**Kick-off memo: cartridge purifier for cylinder gas**

Laboratories that run instruments from gas cylinders lose columns and detectors to water and oil vapour. They want a small purifier in the line, with a replaceable cartridge that a technician can change. We plan 1,500 complete units a year.

**Gas and duty**
- Nitrogen, argon, helium, hydrogen and dry air. No oxygen or corrosive gas.
- Lines are rated 207 bar (3000 psig). No yielding at 1.5 times that, no burst below 4 times.
- Up to 70 standard litres a minute. At 3.5 bar line pressure, the drop is at most 0.15 bar.
- Outlet dew point of -70 °C or lower, and 5 g of water held before a change.
- -40 to 74 °C.
- Somebody will open a cylinder valve at once. The cartridge must survive it.

**Fit**
- The line is straight and ends in 1/4 NPT male fittings on both sides.
- Existing brackets sit above the line. They take two 1/4-20 screws, 36 mm apart, on a diagonal at 45 degrees to the line. The purifier hangs below.
- At most 60 mm across and 165 mm long.
- At most 0.9 kg, since some brackets are on thin panels.

**Service**
- The pipework stays connected. The change is done by hand, with at most an ordinary spanner to steady the unit.
- Trapped gas must escape before anything can come free.
- A cartridge put in the wrong way round must be obvious at once.

**Cost and making**
- Works cost: $95 complete, $18 for a spare cartridge.
- We are a small turning shop for gas fittings. There is no money for hard press tooling, and one fitter builds the whole output.

The designer's answer:

**What 207 bar and a hand change ask for**

Two demands pull against each other. The housing must hold 207 bar with a factor of four, yet open by hand. The cartridge is thrown away, so it should carry as little of that pressure as possible.

A cartridge that is its own pressure vessel would be simplest to fit. But a thin can of 31.75 mm with a 0.7 mm wall would see 20.7 × 31.75 / 1.4 = 470 MPa, so every spare would need a thick wall. I put the cartridge inside a reusable housing, with gas at line pressure on both sides of its wall. It then bears only its own pressure drop.

**Both ports in the part that stays**

An in-line housing with a port at each end gives a straight gas path, but a pipe joint must be undone at each change. Instead, both ports sit opposite each other in a head that is screwed to the bracket. A one-piece shell hangs below and unscrews.

Gas must then go down and come back. A return tube through the bed, 8 mm outside, would take 50 mm² of its 723 mm². I use the clearance round the can instead. Between 31.75 and the shell's 33 mm bore there are 64 mm², as much as a 9 mm hole. Raw gas runs down this gap, enters four 4 mm holes near the can's far end and rises through the bed. Clean gas leaves along the axis.

**How much sieve, and in what shape**

13X molecular sieve has pores wide enough for oil vapour as well as water; 4A doesn't. At about 20% by weight, 32 g holds 6.4 g of water. That charge fills 48 mL: 30.35 mm across and 66 mm long.

A 26 mm shell bore with the same clearances would need a bed 112 mm long, and a purifier of about 190 mm. A 42 mm bore would bring the grip to about 60 mm, with no margin, and raise the end load by half. A 33 mm bore fits both limits.

**The shell's wall and weight**

The shell is 6061-T6, 44.45 mm outside at the barrel. At 207 bar the hoop stress at the bore is 20.7 × (44.45² + 33²) / (44.45² - 33²) = 72 MPa, against a yield of about 240. The floor is 10 mm thick, with a 2.5 mm corner radius.

Annealed 316 stainless yields at a lower stress, so it would save no wall. The 277 g shell would become about 820 g and use up the mass limit almost alone.

The head is nickel-plated brass. It machines quickly, which serves the cost, and its pipe threads and shell thread don't gall as aluminium on aluminium would. It weighs 444 g, and aluminium in the shell pays for that.

**A seal that needs no tightening**

Pressure pushes the shell off with 20.7 × π/4 × 36.5² = 21.7 kN. A face seal would have to be clamped against that, which no hand can do. I use an O-ring round the head's spigot, inside a 36.5 mm bore. The groove sets the squeeze: 2.05 mm of room for a 2.62 mm cord, about 22%. Hand tight is enough.

A 1-5/8-16 UN thread carries the load over 12.5 mm. Taking half that length as metal, and leaving out 10 mm for two vent slots, the shear is 21,700 / ((π × 39.6 - 10) × 6.25) = 30 MPa. The fitted ring is 37.6 mm across and passes the shell's 39.6 mm thread crests untouched.

On unscrewing, the ring is free after about two and a half turns, while some seven turns still hold. Trapped gas leaks out there. The thread's play alone would hold it back, so two 5 mm slots, milled lengthwise across the head's thread and facing the pipes, give it 10 mm² in all. Nitrogen leaves through them at about 200 m/s × 10 mm² × 0.7 = 1.4 litres a second, counted at its own pressure. Half a litre in purifier and pipework would then sink from 207 bar to 0.1 in about two seconds. The slots get their full flow once the spigot's nose leaves the seal's bore, at about four turns, with nearly six left. At full pressure, thread friction of roughly 0.15 × 21,700 × 0.02 = 65 N m stops a hand from turning the shell at all.

**Parting raw gas from clean**

One turned aluminium piece, the gland, plugs into the head, carries the clean gas and closes the can. Only its two O-rings separate raw gas from clean, and both are renewed with the cartridge.

If a valve is opened at once, I allow for 40 bar across the cartridge. A sintered bronze disc backs the outlet felt and takes 4 × π/4 × 25² = 2,000 N. It rests on six lands between milled drain channels. The nose ring sees the whole surge, so it is 90 Shore A, with only 0.05 mm of play across the diameter.

**One spring for the bed and the cartridge**

Loose beads rub to dust and open channels. A coil spring presses a perforated screen and a felt pad on them. Its rate is 70,000 × 1⁴ / (8 × 12³ × 3) = 1.7 N/mm, which gives 15 N at 9 mm compression.

The spring sits in a floating end cap. When the shell closes, its floor lifts the cap 1.5 mm off the can's rim, so the same 15 N holds the cartridge on its seat. With the shell off, the cap rests on the rim and the bed stays pressed; ring friction keeps the 85 g cartridge in the head. A reversed cartridge stops at the spigot's end and holds the shell too far off to catch its thread.

**Making 1,500 a year without press tools**

- The head, shell, gland and end cap are turned from bar. This asks for thread reliefs and for grooves that a tool can reach. The head's ports, flats, bracket holes and vent slots follow; its crossing holes and slots are deburred before plating. The shell's grip is a rolled knurl, and the shell is anodised black.
- A drawn can would need dies. I saw thin 6061-T4 tube, drill it and roll its ends in, so the rims stay short and the temper ductile.
- The screen is laser cut. Felt and label are blanked on cheap steel-rule dies. The spring is coiled with closed ends.
- O-rings, sieve beads and bronze disc are bought in standard sizes. The O-rings are low-temperature nitrile.

**Order of assembly**

1. Press the disc into the gland and fit its two rings.
2. Push the can on and roll its end behind the plug.
3. Drop in a pad, then pour and vibrate the beads in a dry box.
4. Add pad, screen, spring and cap. One stroke presses the cap in and turns the rim over it.
5. Fit the greased shell ring to the head, screw the shell on, proof test without the cartridge and dry.
6. Push the cartridge in, screw the shell home, leak test and label.

**Check against the brief**

- Size: met, 51.2 mm over the knurl and 146 mm long.
- Mass: met, 0.81 kg.
- Ports and bracket: met, two opposed 1/4 NPT and two 1/4-20 holes 35.9 mm apart.
- Yield at 1.5 times: met on paper. The shell's barrel has ample margin. The spigot between thread and groove sets the recess's width: 36.42 over 21.6 mm gives 43 MPa at 207 bar and 65 MPa at proof. With the gas's own 31 MPa on the bore that makes 96, and large brass bar can yield at about 140. A 28 mm recess would make it 152. The narrow one leaves room beside the gland for three 2.6 mm feed holes.
- Burst at 4 times: to be tested. The barrel goes fully plastic at 1.155 × 240 × ln(44.45/33) = 83 MPa, right at the target, so the margin rests on strength above yield. So does the brass spigot's. The gas squeezes it endways too, and it can go plastic at about 140 × (36.42 - 21.6) / 36.42 = 57 MPa. Such bar breaks at 300 MPa or more, which by the same sum takes the spigot to 122; with a 28 mm recess it would be 69, too little. The spigot must be burst tested too.
- Dew point: to be tested. At 70 litres a minute and 3.5 bar, gas has only about 0.2 s, reckoned on the empty bed's volume, and less between the beads.
- Water held: to be tested, 6.4 g estimated.
- Pressure drop: to be tested, about 0.08 bar estimated. The three feed holes together have the area of one 4.5 mm hole.
- Temperature: to be tested at both ends; the rings are rated to -50 °C.
- Gases: met for nitrogen, argon, helium and dry air. Hydrogen is to be tested at full pressure, because it can embrittle the spring's cold-drawn 304 wire.
- Valve opened at once: to be tested.
- Change by hand: to be tested, 5 N m allowed on the knurl. The pipework stays connected, but it keeps a spanner off the head's flats, so the bracket must take this torque. Whether those on thin panels can is still to be asked of the buyer.
- Gas escapes first: to be tested. The seal opens with about seven turns left, and the slots are reckoned to empty half a litre in about two seconds. An open line defeats this, as told below.
- Wrong way round: met, the shell can't start. Its mouth stops 27 + 118.7 - 117 = 28.7 mm from the head's shoulder, and the thread ends at 17 mm.
- Cost: not costed. Brass, sawn tube and the absence of press dies serve it. Both the $95 and the $18 must be worked out before release.
- One fitter for the whole output: not shown, the assembly steps have to be timed against 1,500 units a year plus spares.

One hazard stays open, and two trade-offs remain. There is no bleed valve or gauge, so at low pressure a hand can start the thread, and the early-opening seal is the safeguard. If the line is left open, the shell could still fly off at the last turn. The vent slots are sized only for gas trapped in purifier and pipework. They would leave about nine tenths of an open line's pressure on the shell, and even three times the feed holes' area would leave a third. So the label says to shut off the gas first and to stop turning while any hisses out. A label can be ignored: before release, the shell needs a catch that pressure holds shut, which isn't in the model yet, or the buyer must agree to lockable shut-off valves on both sides. The buyer has still to be asked. Each spent cartridge throws away a turned gland. Back flow can shift the cartridge by a little over 1 mm against its spring.

design.py (build123d, millimetres) builds the pieces and their assembly, and ends with product, the parts list, where each made piece names the folder of its shop programs. Its other words: bodies: what moves as one, the first standing still; joins: how the copies of a body hold; joints: a tree, each at 0 in the pose drawn; after: joints that move first; holds_by: the pair that keeps a setting, or hand, or load; flexible: thin and springy; stops: copies that meet at the end of a range; followers: pushed along until they touch; springs: their two ends; order: each copy with the way it comes from, and how far; show: about six seconds of the product at work; stands: false if it is held, hung or bolted down; mounted: what a wall, door or bench holds; set: formed after fitting; comes_out: pulls right out; yearly: how many are made in a year; spec: the ratings, loads, sizes and flows of such a product.

FILE: design.py
"""Replaceable cartridge gas purifier, 3000 psig. Every piece is built along z, which runs from the head to the closed end."""
from math import ceil, cos, degrees, radians, sin, tan

from build123d import *


# Head
BODY_D, HEAD_L, HEAD_CHAMFER, EDGE = 50.8, 19.05, 0.8, 0.4
FLATS, FLAT_L = 38.1, 12.7  # for a 1-1/2 in spanner
PORT_Z = HEAD_L / 2
NPT_PITCH_D, NPT_PITCH, NPT_TAPER, NPT_H = 12.487, 25.4 / 18, 1 / 16, 1.05  # 1/4-18 NPT female, ASME B1.20.1: gauged at the mouth, height in mid tolerance
NPT_L, NPT_CSK, NPT_DRILL, PORT_DEPTH = 11.5, 15, 10.7, 16.5  # the standard's drill for a core that is then tapered, so every crest is full
NPT_D = NPT_PITCH_D + NPT_H - NPT_L * NPT_TAPER  # cut tapered, drawn parallel at the inner end's major diameter
MOUNT_XY, MOUNT_D, MOUNT_PITCH, MOUNT_DRILL, MOUNT_CSK = 12.7, 6.35, 25.4 / 20, 5.1, 6.8  # 1/4-20 UNC, ASME B1.1
MOUNT_L, MOUNT_DEPTH = 9.5, 13
MOUNTS = [(-MOUNT_XY, -MOUNT_XY), (MOUNT_XY, MOUNT_XY)]
FEED_D, FEED_R, FEED_AT = 2.6, 9.4, (-22, 0, 22)  # three holes beside the gland, in degrees from the inlet's side
CENTRE_D, CROSS_D = 6, 5  # outlet passages
DRILL_POINT = 118

# Pressure joint; depths count from the head's shoulder
THREAD_D, THREAD_PITCH, THREAD_MINOR = 41.275, 25.4 / 16, 39.6  # 1-5/8-16 UN, ASME B1.1
THREAD_PLAY = 0.08  # cut off each half of the thread: room for nickel and anodising
MALE_L, FEMALE_L, RELIEF_W, NECK_D, RELIEF_D = 17, 15.5, 3, 37, 41.8
SLOT_W, SLOT_FLOOR = 5, 37.4  # two vent slots across the male thread, their floors this far apart: they run out into the neck and clear the spigot
SPIGOT_L, SPIGOT_D, SEAL_BORE, SEAL_DEPTH = 27, 36.42, 36.5, 28  # the fitted ring passes the shell's thread with 1 to spare all round
RING_ID, RING_CORD = 31.42, 2.62  # AS568-124
GROOVE_AT, GROOVE_W, GROOVE_D = 21.4, 3.6, 32.4
RECESS_D, RECESS_L = 21.6, 20  # takes the gland and spreads the raw gas; narrow, so that the spigot's wall stands proof and burst
SOCKET_D, SOCKET_L = 12, 10.5  # takes the gland's nose
LEAD_ANGLE, LEAD_L, THREAD_CHAMFER = 20, 2.4, 1.1

# Shell
SHELL_L, BAND_L, GRIP_L, TAPER_D, BARREL_D, END_CHAMFER = 127, 6.35, 35.5, 50, 44.45, 1.5
RAMP_L = 1  # the band's edge slopes down into the knurl's troughs
KNURL_D, KNURL_END, KNURL_ROOT = 51.2, 50.7, 50.2  # over the peaks, over the first and last row, in the troughs
KNURL_TEETH, KNURL_ROWS = 88, 9  # diamonds round and along the grip: rolled, 16 to the inch at 30 degrees
BORE_D, FLOOR_T, FLOOR_R = 33, 10, 2.5  # for a burst at over four times the rating
LABEL_AT, LABEL_W, LABEL_T, LABEL_R = 55.5, 63.5, 0.1, 2
LABEL_L = 130

# Gland: nose, stem and the can's plug in one piece, so that only its two O-rings part raw from clean gas
NOSE_D, NOSE_L, NOSE_LEAD, GLAND_D, GLAND_L = 11.95, 10, 3, 16, 21  # a close fit, so that a surge can't push the nose's ring into the gap
FLANGE_T, PLUG_L, CRIMP_D, CRIMP_ANGLE = 1.2, 7, 28, 30
GLAND_RING_ID, CAN_RING_ID, GLAND_CORD, GLAND_GROOVE_W = 9.25, 26.7, 1.78, 2.4  # AS568-012 and AS568-023
NOSE_GROOVE_AT, NOSE_GROOVE_D, PLUG_GROOVE_AT, PLUG_GROOVE_D = 3.6, 9.3, 3.2, 27.6
FILTER_D, FILTER_T, FILTER_TIGHT = 25, 2, 0.06
CHANNELS, CHANNEL_L, CHANNEL_W, CHANNEL_H = 3, 22, 4, 1.5  # they drain the filter disc; the lands between them bear it in a surge

# Cartridge
CAN_D, CAN_T, CAN_L, CAN_LEAD, RIM_W, RIM_R = 31.75, 0.7, 86.5, 0.4, 1.5, 0.7
VENT_D, VENT_AT = 4, 80.5  # two cross holes let raw gas into the spring's room, ahead of the screen, where the shell's floor can't shut it out
DISC_D = 29.9  # plug, screen and cap go freely into the raw tube
CAP_T, BOSS_D, BOSS_H, CUP_D, CUP_L, CUP_FLOOR = 1.5, 16, 3.5, 13.5, 6.5, 1  # the cup's mouth stops the screen before the spring goes solid
SCREEN_T, SCREEN_HOLE = 0.8, 1.5  # the smallest beads are 1.7
SCREEN_RINGS = {0: 1, 3.5: 6, 9.5: 18, 12.5: 24}  # holes at each radius; the spring bears on the land between
PAD_D, PAD_T = 31, 2  # cut a little over the can's bore
SPRING_D, SPRING_WIRE, SPRING_COILS, SPRING_L, SPRING_FREE = 13, 1, 3, 9, 18

# Places along the axis, from the head's end face
LENGTH = HEAD_L + SHELL_L
FLOOR_Z = LENGTH - FLOOR_T
GLAND_Z = HEAD_L + SPIGOT_L - RECESS_L
CAN_Z = GLAND_Z + GLAND_L + FLANGE_T
SPRING_Z = FLOOR_Z - CUP_FLOOR - SPRING_L
SCREEN_Z = SPRING_Z - SCREEN_T
PAD_Z = [CAN_Z + PLUG_L, SCREEN_Z - PAD_T]
BED_Z = PAD_Z[0] + PAD_T
BED_L = PAD_Z[1] - BED_Z

# Sizes that follow
AXIS_Z = KNURL_D / 2
CAN_BORE = CAN_D - 2 * CAN_T
CAP_L = CUP_L + CUP_FLOOR
CAP_LIFT = CAN_Z + CAN_L - CAN_T - (FLOOR_Z - BOSS_H)  # the shell's floor lifts the cap off the can's rim, so the bed spring also holds the cartridge home
KNURL_PITCH = (GRIP_L - BAND_L) / KNURL_ROWS
BARREL_AT = GRIP_L + (TAPER_D - BARREL_D) / 2
LEAD = tan(radians(LEAD_ANGLE))
CRIMP = radians(CRIMP_ANGLE)
CRIMP_FROM = CAN_T * sin(CRIMP)
CRIMP_TO = CRIMP_FROM + (DISC_D - CRIMP_D) / 2 / tan(CRIMP)
BASE = (Align.CENTER, Align.CENTER, Align.MIN)
VENTS = [Plane((x * CAN_D / 2, y * CAN_D / 2, VENT_AT), z_dir=(x, y, 0)) for x, y in ((1, 0), (0, 1))]
SCREEN_HOLES = [tuple(place.position)[:2] for radius, count in SCREEN_RINGS.items() for place in PolarLocations(radius, count)]


def section(*points):
    """Half the section of a round piece, from (diameter, z) corners."""
    return [(d / 2, z) for d, z in points]


def point(d):
    """Length of a drill's point."""
    return d / 2 / tan(radians(DRILL_POINT / 2))


def drilled(d, depth):
    """A blind hole that ends in the drill's point, along +z."""
    with BuildPart() as hole:
        with BuildSketch(Plane.XZ):
            Polygon(*section((0, 0), (d, 0), (d, depth), (0, depth + point(d))), align=None)
        revolve()
    return hole.part


def tapped(d, length, drill, depth, csk):
    """A countersunk blind thread along +z."""
    with BuildPart() as hole:
        add(drilled(drill, depth))
        Cylinder(d / 2, length, align=BASE)
        Cone(csk / 2, drill / 2, (csk - drill) / 2, align=BASE)
    return hole.part


def make_head():
    thread_end, nose, groove = HEAD_L + MALE_L, HEAD_L + SPIGOT_L, HEAD_L + GROOVE_AT
    inlet, outlet = (Plane((0, side * BODY_D / 2, PORT_Z), z_dir=(0, -side, 0)) for side in (-1, 1))
    with BuildPart() as head:
        with BuildSketch(Plane.XZ):
            Polygon(*section(
                (0, 0), (BODY_D - 2 * HEAD_CHAMFER, 0), (BODY_D, HEAD_CHAMFER), (BODY_D, HEAD_L), (NECK_D, HEAD_L),
                (NECK_D, HEAD_L + RELIEF_W), (THREAD_D, HEAD_L + RELIEF_W), (THREAD_D, thread_end - THREAD_CHAMFER),
                (THREAD_D - 2 * THREAD_CHAMFER, thread_end), (SPIGOT_D, thread_end), (SPIGOT_D, groove), (GROOVE_D, groove),
                (GROOVE_D, groove + GROOVE_W), (SPIGOT_D, groove + GROOVE_W), (SPIGOT_D, nose - HEAD_CHAMFER),
                (SPIGOT_D - 2 * HEAD_CHAMFER * LEAD, nose), (RECESS_D, nose), (RECESS_D, GLAND_Z), (0, GLAND_Z)), align=None)
        revolve()
        with BuildSketch(Plane.XZ):  # spanner flats, their front edges broken
            Polygon((FLATS / 2 - EDGE, 0), (BODY_D, 0), (BODY_D, FLAT_L), (FLATS / 2, FLAT_L), (FLATS / 2, EDGE), align=None)
            mirror(about=Plane.YZ)
        extrude(amount=BODY_D, both=True, mode=Mode.SUBTRACT)
        with Locations(inlet, outlet):
            add(tapped(NPT_D, NPT_L, NPT_DRILL, PORT_DEPTH, NPT_CSK), mode=Mode.SUBTRACT)
        with Locations(outlet):
            add(drilled(CROSS_D, BODY_D / 2), mode=Mode.SUBTRACT)
        with Locations(*MOUNTS):
            add(tapped(MOUNT_D, MOUNT_L, MOUNT_DRILL, MOUNT_DEPTH, MOUNT_CSK), mode=Mode.SUBTRACT)
        with Locations(Plane((0, 0, GLAND_Z), z_dir=(0, 0, -1))):  # socket, its lead-in, and the outlet passage
            Cylinder(SOCKET_D / 2, SOCKET_L, align=BASE, mode=Mode.SUBTRACT)
            Cone(SOCKET_D / 2 + LEAD_L * LEAD, SOCKET_D / 2, LEAD_L, align=BASE, mode=Mode.SUBTRACT)
            add(drilled(CENTRE_D, GLAND_Z - PORT_Z + CROSS_D / 2), mode=Mode.SUBTRACT)
        with Locations(*[Plane((FEED_R * sin(turn), -FEED_R * cos(turn), GLAND_Z), z_dir=(0, 0, -1)) for turn in map(radians, FEED_AT)]):
            add(drilled(FEED_D, GLAND_Z - PORT_Z), mode=Mode.SUBTRACT)
        with Locations(*[(0, side * THREAD_D / 2, HEAD_L + RELIEF_W / 2) for side in (-1, 1)]):  # vent slots, facing the pipes
            Box(SLOT_W, THREAD_D - SLOT_FLOOR, MALE_L, align=BASE, mode=Mode.SUBTRACT)
    return head.part


def make_knurl():
    """The knurled band as a solid: four facets round each peak, in one column that is patterned round the axis."""
    def node(i, j):
        peak = KNURL_D if 0 < j < 2 * KNURL_ROWS else KNURL_END
        return Vector((KNURL_ROOT if (i + j) % 2 else peak) / 2, 0, BAND_L + j * KNURL_PITCH / 2).rotate(Axis.Z, i * 180 / KNURL_TEETH)

    column = [Face(Wire.make_polygon([node(i, j), node(i + di, j), node(i, j + dj)]))
              for i in (0, 1) for j in range(i, 2 * KNURL_ROWS + 1, 2) for di in (-1, 1) for dj in (-1, 1) if 0 <= j + dj <= 2 * KNURL_ROWS]
    ends = [Face(Wire.make_polygon([node(i, j) for i in range(2 * KNURL_TEETH)])) for j in (0, 2 * KNURL_ROWS)]
    return Solid(Shell([facet.moved(place) for place in PolarLocations(0, KNURL_TEETH) for facet in column] + ends))


def make_shell():
    relief_end, floor = FEMALE_L + RELIEF_W, SHELL_L - FLOOR_T
    knurl = make_knurl()
    with BuildPart() as shell:
        with BuildSketch(Plane.XZ):
            Polygon(*section(
                (0, 0), (BODY_D - 2 * EDGE, 0), (BODY_D, EDGE), (BODY_D, BAND_L), (TAPER_D, BAND_L + RAMP_L), (TAPER_D, BARREL_AT),
                (BARREL_D, BARREL_AT), (BARREL_D, SHELL_L - END_CHAMFER), (BARREL_D - 2 * END_CHAMFER, SHELL_L), (0, SHELL_L)), align=None)
        revolve()
        add(knurl)
        with BuildSketch(Plane.XZ):  # the taper to the barrel runs through the knurl's last row and breaks its edge
            Polygon(*section((KNURL_D, BARREL_AT - (KNURL_D - BARREL_D) / 2), (KNURL_D, BARREL_AT), (BARREL_D, BARREL_AT)), align=None)
        revolve(mode=Mode.SUBTRACT)
        with BuildSketch(Plane.XZ) as bore:
            Polygon(*section(
                (0, 0), (THREAD_D + 2 * EDGE, 0), (THREAD_D, EDGE), (THREAD_D, FEMALE_L), (RELIEF_D, FEMALE_L), (RELIEF_D, relief_end),
                (SEAL_BORE + 2 * LEAD_L * LEAD, relief_end), (SEAL_BORE, relief_end + LEAD_L), (SEAL_BORE, SEAL_DEPTH),
                (BORE_D, SEAL_DEPTH + (SEAL_BORE - BORE_D) / 2), (BORE_D, floor), (0, floor)), align=None)
            fillet(bore.vertices().sort_by_distance((BORE_D / 2, floor))[0], FLOOR_R)
        revolve(mode=Mode.SUBTRACT)
    return shell.part


def make_label():
    with BuildPart() as label:
        with BuildSketch(Plane.XZ.rotated((0, 0, -degrees(LABEL_L / (BARREL_D + LABEL_T))))):
            with Locations((BARREL_D / 2, 0)):
                Rectangle(LABEL_T, LABEL_W, align=Align.MIN)
        revolve(revolution_arc=2 * degrees(LABEL_L / (BARREL_D + LABEL_T)))
        fillet([edge for edge in label.edges() if edge.length < 2 * LABEL_T], LABEL_R)
    return label.part


def make_gland():
    """The shoulder that seats in the head is at z = 0."""
    flange = GLAND_L + FLANGE_T
    end = flange + PLUG_L
    with BuildPart() as gland:
        with BuildSketch(Plane.XZ):
            Polygon(*section(
                (CENTRE_D, -NOSE_L), (NOSE_D - 2 * NOSE_LEAD * LEAD, -NOSE_L), (NOSE_D, NOSE_LEAD - NOSE_L), (NOSE_D, 0), (GLAND_D, 0),
                (GLAND_D, GLAND_L), (CAN_D, GLAND_L), (CAN_D, flange), (CRIMP_D, flange), (CRIMP_D, flange + CRIMP_FROM),
                (DISC_D, flange + CRIMP_TO), (DISC_D, end - EDGE), (DISC_D - 2 * EDGE, end), (FILTER_D - FILTER_TIGHT, end),
                (FILTER_D - FILTER_TIGHT, end - FILTER_T), (CENTRE_D, end - FILTER_T)), align=None)
            with Locations(section((NOSE_GROOVE_D, -NOSE_GROOVE_AT - GLAND_GROOVE_W), (PLUG_GROOVE_D, flange + PLUG_GROOVE_AT))):
                Rectangle(GLAND_CORD, GLAND_GROOVE_W, align=Align.MIN, mode=Mode.SUBTRACT)
        revolve()
        with BuildSketch(Plane.XY.offset(end - FILTER_T)):
            with PolarLocations(0, CHANNELS):
                SlotOverall(CHANNEL_L, CHANNEL_W)
        extrude(amount=-CHANNEL_H, mode=Mode.SUBTRACT)
    return gland.part


def make_filter_disc():
    """Porous bronze, drawn solid"""
    with BuildPart() as disc:
        Cylinder(FILTER_D / 2, FILTER_T, align=BASE)
        chamfer(disc.edges().filter_by(GeomType.CIRCLE), EDGE)
    return disc.part


def make_can():
    """One end is rolled down onto the gland's cone; the other is turned in over the end cap."""
    wall, rim = (CAN_D - CAN_T) / 2, CAN_L - CAN_T / 2
    tip = Vector(CRIMP_D + CAN_T * cos(CRIMP), CRIMP_FROM) / 2
    with BuildPart() as can:
        with BuildSketch(Plane.XZ):
            with BuildLine():
                FilletPolyline(tip, (wall, tip.Y + (wall - tip.X) / tan(CRIMP)), (wall, rim), (CAN_BORE / 2 - RIM_W, rim), radius=RIM_R + CAN_T / 2)
            trace(line_width=CAN_T)
            Rectangle(CRIMP_D / 2 + CAN_LEAD * cos(CRIMP), CRIMP_TO, align=Align.MIN, mode=Mode.SUBTRACT)  # the O-ring's lead-in, as it lies once rolled
        revolve()
        with Locations(VENTS):
            Hole(VENT_D / 2)
    return can.part


def make_end_cap():
    """A flanged cup: the spring sits inside, and its closed end bears on the shell's floor."""
    back = CAP_L - BOSS_H
    with BuildPart() as cap:
        with BuildSketch(Plane.XZ):
            Polygon(*section(
                (CUP_D, 0), (BOSS_D, 0), (BOSS_D, back - CAP_T), (DISC_D, back - CAP_T), (DISC_D, back - EDGE), (DISC_D - 2 * EDGE, back),
                (BOSS_D, back), (BOSS_D, CAP_L - EDGE), (BOSS_D - 2 * EDGE, CAP_L), (0, CAP_L), (0, CUP_L), (CUP_D, CUP_L)), align=None)
        revolve()
    return cap.part


def make_screen():
    with BuildPart() as screen:
        with BuildSketch():
            Circle(DISC_D / 2)
            with Locations(SCREEN_HOLES):
                Circle(SCREEN_HOLE / 2, mode=Mode.SUBTRACT)
        extrude(amount=SCREEN_T)
    return screen.part


def make_pad():
    """Porous polyester felt, drawn solid and at its cut size"""
    with BuildPart() as pad:
        Cylinder(PAD_D / 2, PAD_T, align=BASE)
    return pad.part


def make_sorbent():
    """Loose beads with gas between them, drawn as one body that fills the can"""
    with BuildPart() as bed:
        Cylinder(CAN_BORE / 2, BED_L, align=BASE)
    return bed.part


def make_bed_spring():
    with BuildPart() as spring:
        Cylinder(SPRING_D / 2, SPRING_L, align=BASE)
        Hole(SPRING_D / 2 - SPRING_WIRE)
    return spring.part


def make_o_ring(bore, cord):
    """Drawn as sold; fitted, each ring is squeezed by a fifth"""
    with BuildPart() as ring:
        Torus((bore + cord) / 2, cord / 2)
    return ring.part


def o_ring(bore, cord, shore):
    """The order line of an O-ring."""
    return {"bought": f"ORING {bore}x{cord} low-temperature nitrile, -50 C, {shore} Shore A", "material": "rubber NBR", "finish": "black rubber"}


def at(z):
    """A place on the axis."""
    return Location((0, z, AXIS_Z), (-90, 0, 0))


if __name__ == "__main__":
    pad = make_pad()
    assembly = Compound(children=[
        at(0) * make_head(),  # Head-1
        at(HEAD_L + GROOVE_AT + GROOVE_W / 2) * make_o_ring(RING_ID, RING_CORD),  # Shell O-ring-1
        at(HEAD_L) * make_shell(),  # Shell-1
        at(HEAD_L + LABEL_AT) * make_label(),  # Label-1
        at(GLAND_Z) * make_gland(),  # Gland-1
        at(GLAND_Z - NOSE_GROOVE_AT - GLAND_GROOVE_W / 2) * make_o_ring(GLAND_RING_ID, GLAND_CORD),  # Gland O-ring-1
        at(CAN_Z + PLUG_GROOVE_AT + GLAND_GROOVE_W / 2) * make_o_ring(CAN_RING_ID, GLAND_CORD),  # Can O-ring-1
        at(PAD_Z[0] - FILTER_T) * make_filter_disc(),  # Filter disc-1
        at(CAN_Z) * make_can(),  # Can-1
        *[at(z) * pad for z in PAD_Z],  # Pad
        at(BED_Z) * make_sorbent(),  # Sorbent-1
        at(SCREEN_Z) * make_screen(),  # Screen-1
        at(SPRING_Z) * make_bed_spring(),  # Bed spring-1
        at(FLOOR_Z - CAP_L) * make_end_cap(),  # End cap-1
    ])

AWAY, TOWARD = [0, 1, 0], [0, -1, 0]
UNSCREWED = -360 * ceil(MALE_L / THREAD_PITCH)
PULL, GIVE = MALE_L - CAP_LIFT, SPRING_L - CUP_L
INLET, OUTLET = [0, PORT_Z, AXIS_Z + BODY_D / 2], [0, PORT_Z, AXIS_Z - BODY_D / 2]
IN, OUT = [0, PORT_Z, INLET[2] - 3], [0, PORT_Z, OUTLET[2] + 3]
RAW, CLEAN = [0, CAN_Z + VENT_AT, AXIS_Z + (BOSS_D + CAN_BORE) / 4], [0, CAN_Z, AXIS_Z]
BAR_RATED = 207  # 3000 psig

product = {
    "name": "Replaceable cartridge gas purifier",
    "yearly": 1500,
    "pieces": {
        "Head": {"folder": "head", "material": "brass C360", "finish": "nickel", "threads": [
            {"male": True, "d": THREAD_D, "pitch": THREAD_PITCH, "from": [0, 0, HEAD_L + RELIEF_W], "to": [0, 0, HEAD_L + MALE_L]}]},
        "Shell": {"folder": "shell", "material": "aluminium 6061-T6", "finish": "black anodised", "threads": [
            {"male": False, "d": THREAD_D, "pitch": THREAD_PITCH, "from": [0, 0, 0], "to": [0, 0, FEMALE_L]}]},
        "Label": {"folder": "label", "material": "PET", "finish": "aluminium", "flexible": True},  # film sold metallised and self-adhesive; printed "Shut off the gas first. Stop turning while any hisses out."
        "Gland": {"folder": "gland", "material": "aluminium 6061-T6", "finish": "aluminium"},
        "Can": {"folder": "can", "material": "aluminium 6061-T4", "finish": "aluminium", "set": True},
        "End cap": {"folder": "end_cap", "material": "aluminium 6061-T6", "finish": "aluminium"},
        "Screen": {"folder": "screen", "material": "stainless steel 316", "finish": "stainless steel"},
        "Pad": {"folder": "pad", "material": "felt", "finish": "white felt"},
        "Bed spring": {"folder": "bed_spring", "material": "stainless steel 304", "finish": "stainless steel"},
        "Sorbent": {"bought": "molecular sieve 13X beads, 8 x 12 mesh, porous bed of 48 mL", "material": "zeolite", "finish": "#d8c8a8 plastic", "grams": 32},
        "Filter disc": {"bought": f"porous sintered bronze filter disc {FILTER_D} x {FILTER_T}, 40 micron", "material": "sintered bronze", "finish": "bronze", "grams": 5},
        "Shell O-ring": o_ring(RING_ID, RING_CORD, 90),
        "Gland O-ring": o_ring(GLAND_RING_ID, GLAND_CORD, 90),
        "Can O-ring": o_ring(CAN_RING_ID, GLAND_CORD, 70),
    },
    "bodies": {
        "head": ["Head-1", "Shell O-ring-1"],
        "shell": ["Shell-1", "Label-1"],
        "cartridge": ["Can-1", "Gland-1", "Gland O-ring-1", "Can O-ring-1", "Filter disc-1", "Pad-1", "Sorbent-1", "Bed spring-1"],
        "follower": ["Screen-1", "Pad-2"],
        "cap": ["End cap-1"],
    },
    "joins": [
        ["Label-1", "Shell-1", "glue"],
        ["Filter disc-1", "Gland-1", "press"],
        ["Can-1", "Gland-1", "crimp"],
    ],
    "joints": [
        {"name": "unscrew", "type": "screw", "on": "head", "moves": "shell", "at": [0, HEAD_L, AXIS_Z], "axis": TOWARD,
         "pitch": THREAD_PITCH, "range": [UNSCREWED, 0], "comes_out": True},
        # once off its thread, the shell is lifted right away before the cartridge is pulled
        {"name": "pull", "type": "slide", "on": "head", "moves": "cartridge", "at": [0, GLAND_Z, AXIS_Z], "axis": AWAY,
         "range": [0, PULL], "after": {"unscrew": UNSCREWED}, "comes_out": True, "holds_by": ["Gland O-ring-1", "Head-1"]},
        # the follower also moves on past 0 as the beads settle
        {"name": "pack", "type": "slide", "on": "cartridge", "moves": "follower", "at": [0, SCREEN_Z, AXIS_Z], "axis": AWAY, "range": [0, GIVE]},
        {"name": "lift", "type": "slide", "on": "cartridge", "moves": "cap", "at": [0, FLOOR_Z - BOSS_H, AXIS_Z], "axis": AWAY,
         "range": [-GIVE, CAP_LIFT], "after": {"unscrew": UNSCREWED}},
    ],
    "stops": [
        {"joint": "pack", "at": 0, "between": ["Pad-2", "Sorbent-1"]},
        {"joint": "pack", "at": GIVE, "between": ["Screen-1", "End cap-1"]},
        {"joint": "lift", "at": -GIVE, "between": ["End cap-1", "Screen-1"]},
        {"joint": "lift", "at": CAP_LIFT, "between": ["End cap-1", "Can-1"]},
        {"joint": "unscrew", "at": 0, "between": ["Shell-1", "Head-1"]},
        {"joint": "pull", "at": 0, "between": ["Gland-1", "Head-1"]},
    ],
    "followers": [{"joint": "pack", "between": ["Pad-2", "Sorbent-1"], "toward": -1},
                  {"joint": "lift", "between": ["End cap-1", "Shell-1"], "toward": 1}],
    "springs": [{"copy": "Bed spring-1", "from": ["follower", [0, SPRING_Z, AXIS_Z]], "to": ["cap", [0, SPRING_Z + SPRING_L, AXIS_Z]]}],
    "order": [
        {"group": "cartridge", "steps": [
            {"put": ["Gland-1"]},
            {"put": ["Filter disc-1"], "from": AWAY, "travel": 10},
            {"put": ["Gland O-ring-1"], "from": TOWARD, "travel": 10},
            {"put": ["Can O-ring-1"], "from": AWAY, "travel": 10},
            {"put": ["Can-1"], "from": AWAY, "travel": 10},
            # the sorbent is poured and vibrated; one stroke then presses the cap in and turns the rim over it
            *[{"put": [name], "from": AWAY, "travel": CAN_L} for name in ("Pad-1", "Sorbent-1", "Pad-2", "Screen-1", "Bed spring-1", "End cap-1")]]},
        {"put": ["Head-1"]},
        {"put": ["Shell O-ring-1"], "from": AWAY, "travel": 10},
        {"put": ["@cartridge"], "from": AWAY, "travel": NOSE_L + GLAND_L},
        {"put": ["Shell-1"], "from": AWAY, "travel": SHELL_L},
        {"put": ["Label-1"], "from": [1, 0, 0], "travel": 50},  # laid on flat and wrapped round
    ],
    "show": [
        {"move": {"unscrew": UNSCREWED}, "seconds": 2.5},
        {"move": {"pull": PULL}, "seconds": 0.6},
        {"move": {"pull": 0}, "seconds": 0.6},
        {"move": {"unscrew": 0}, "seconds": 2.5},
    ],
    "stands": False,
    "mounted": ["Head-1"],
    "spec": {
        "size": [KNURL_D, LENGTH, KNURL_D], "bar": BAR_RATED, "range_c": [-40, 74],
        "grams": 810,  # with the cartridge
        "mates": [["Head-1", "1/4 NPT", INLET, [0, 0, 1]], ["Head-1", "1/4 NPT", OUTLET, [0, 0, -1]],
                  *[["Head-1", "1/4-20", [x, 0, AXIS_Z - y], TOWARD] for x, y in MOUNTS]],
        "wetted": ["Head-1", "Shell-1", "Shell O-ring-1", "Gland-1", "Gland O-ring-1", "Can-1", "Can O-ring-1", "Filter disc-1",
                   "End cap-1", "Screen-1", "Pad-1", "Pad-2", "Sorbent-1", "Bed spring-1"],
        "meets": ["N2", "Ar", "He", "H2", "dry air"],
        "loads": [{"in": "Shell-1", "bar": BAR_RATED}, {"in": "Head-1", "bar": BAR_RATED}, {"joint": "unscrew", "newton_metres": 5},
                  {"on": "End cap-1", "newtons": 150, "way": TOWARD},  # a hand pushes the cartridge home
                  {"on": "Filter disc-1", "newtons": 2000, "way": TOWARD}],  # 40 bar across bed and disc, when a cylinder is opened at once
        # port to port, then the raw and the clean side alone; between them the gas seeps through felt, beads and bronze
        "flows": [{"of": "nitrogen", "bar": BAR_RATED, "in": start, "out": end} for start, end in ((IN, OUT), (IN, RAW), (CLEAN, OUT))],
    },
}
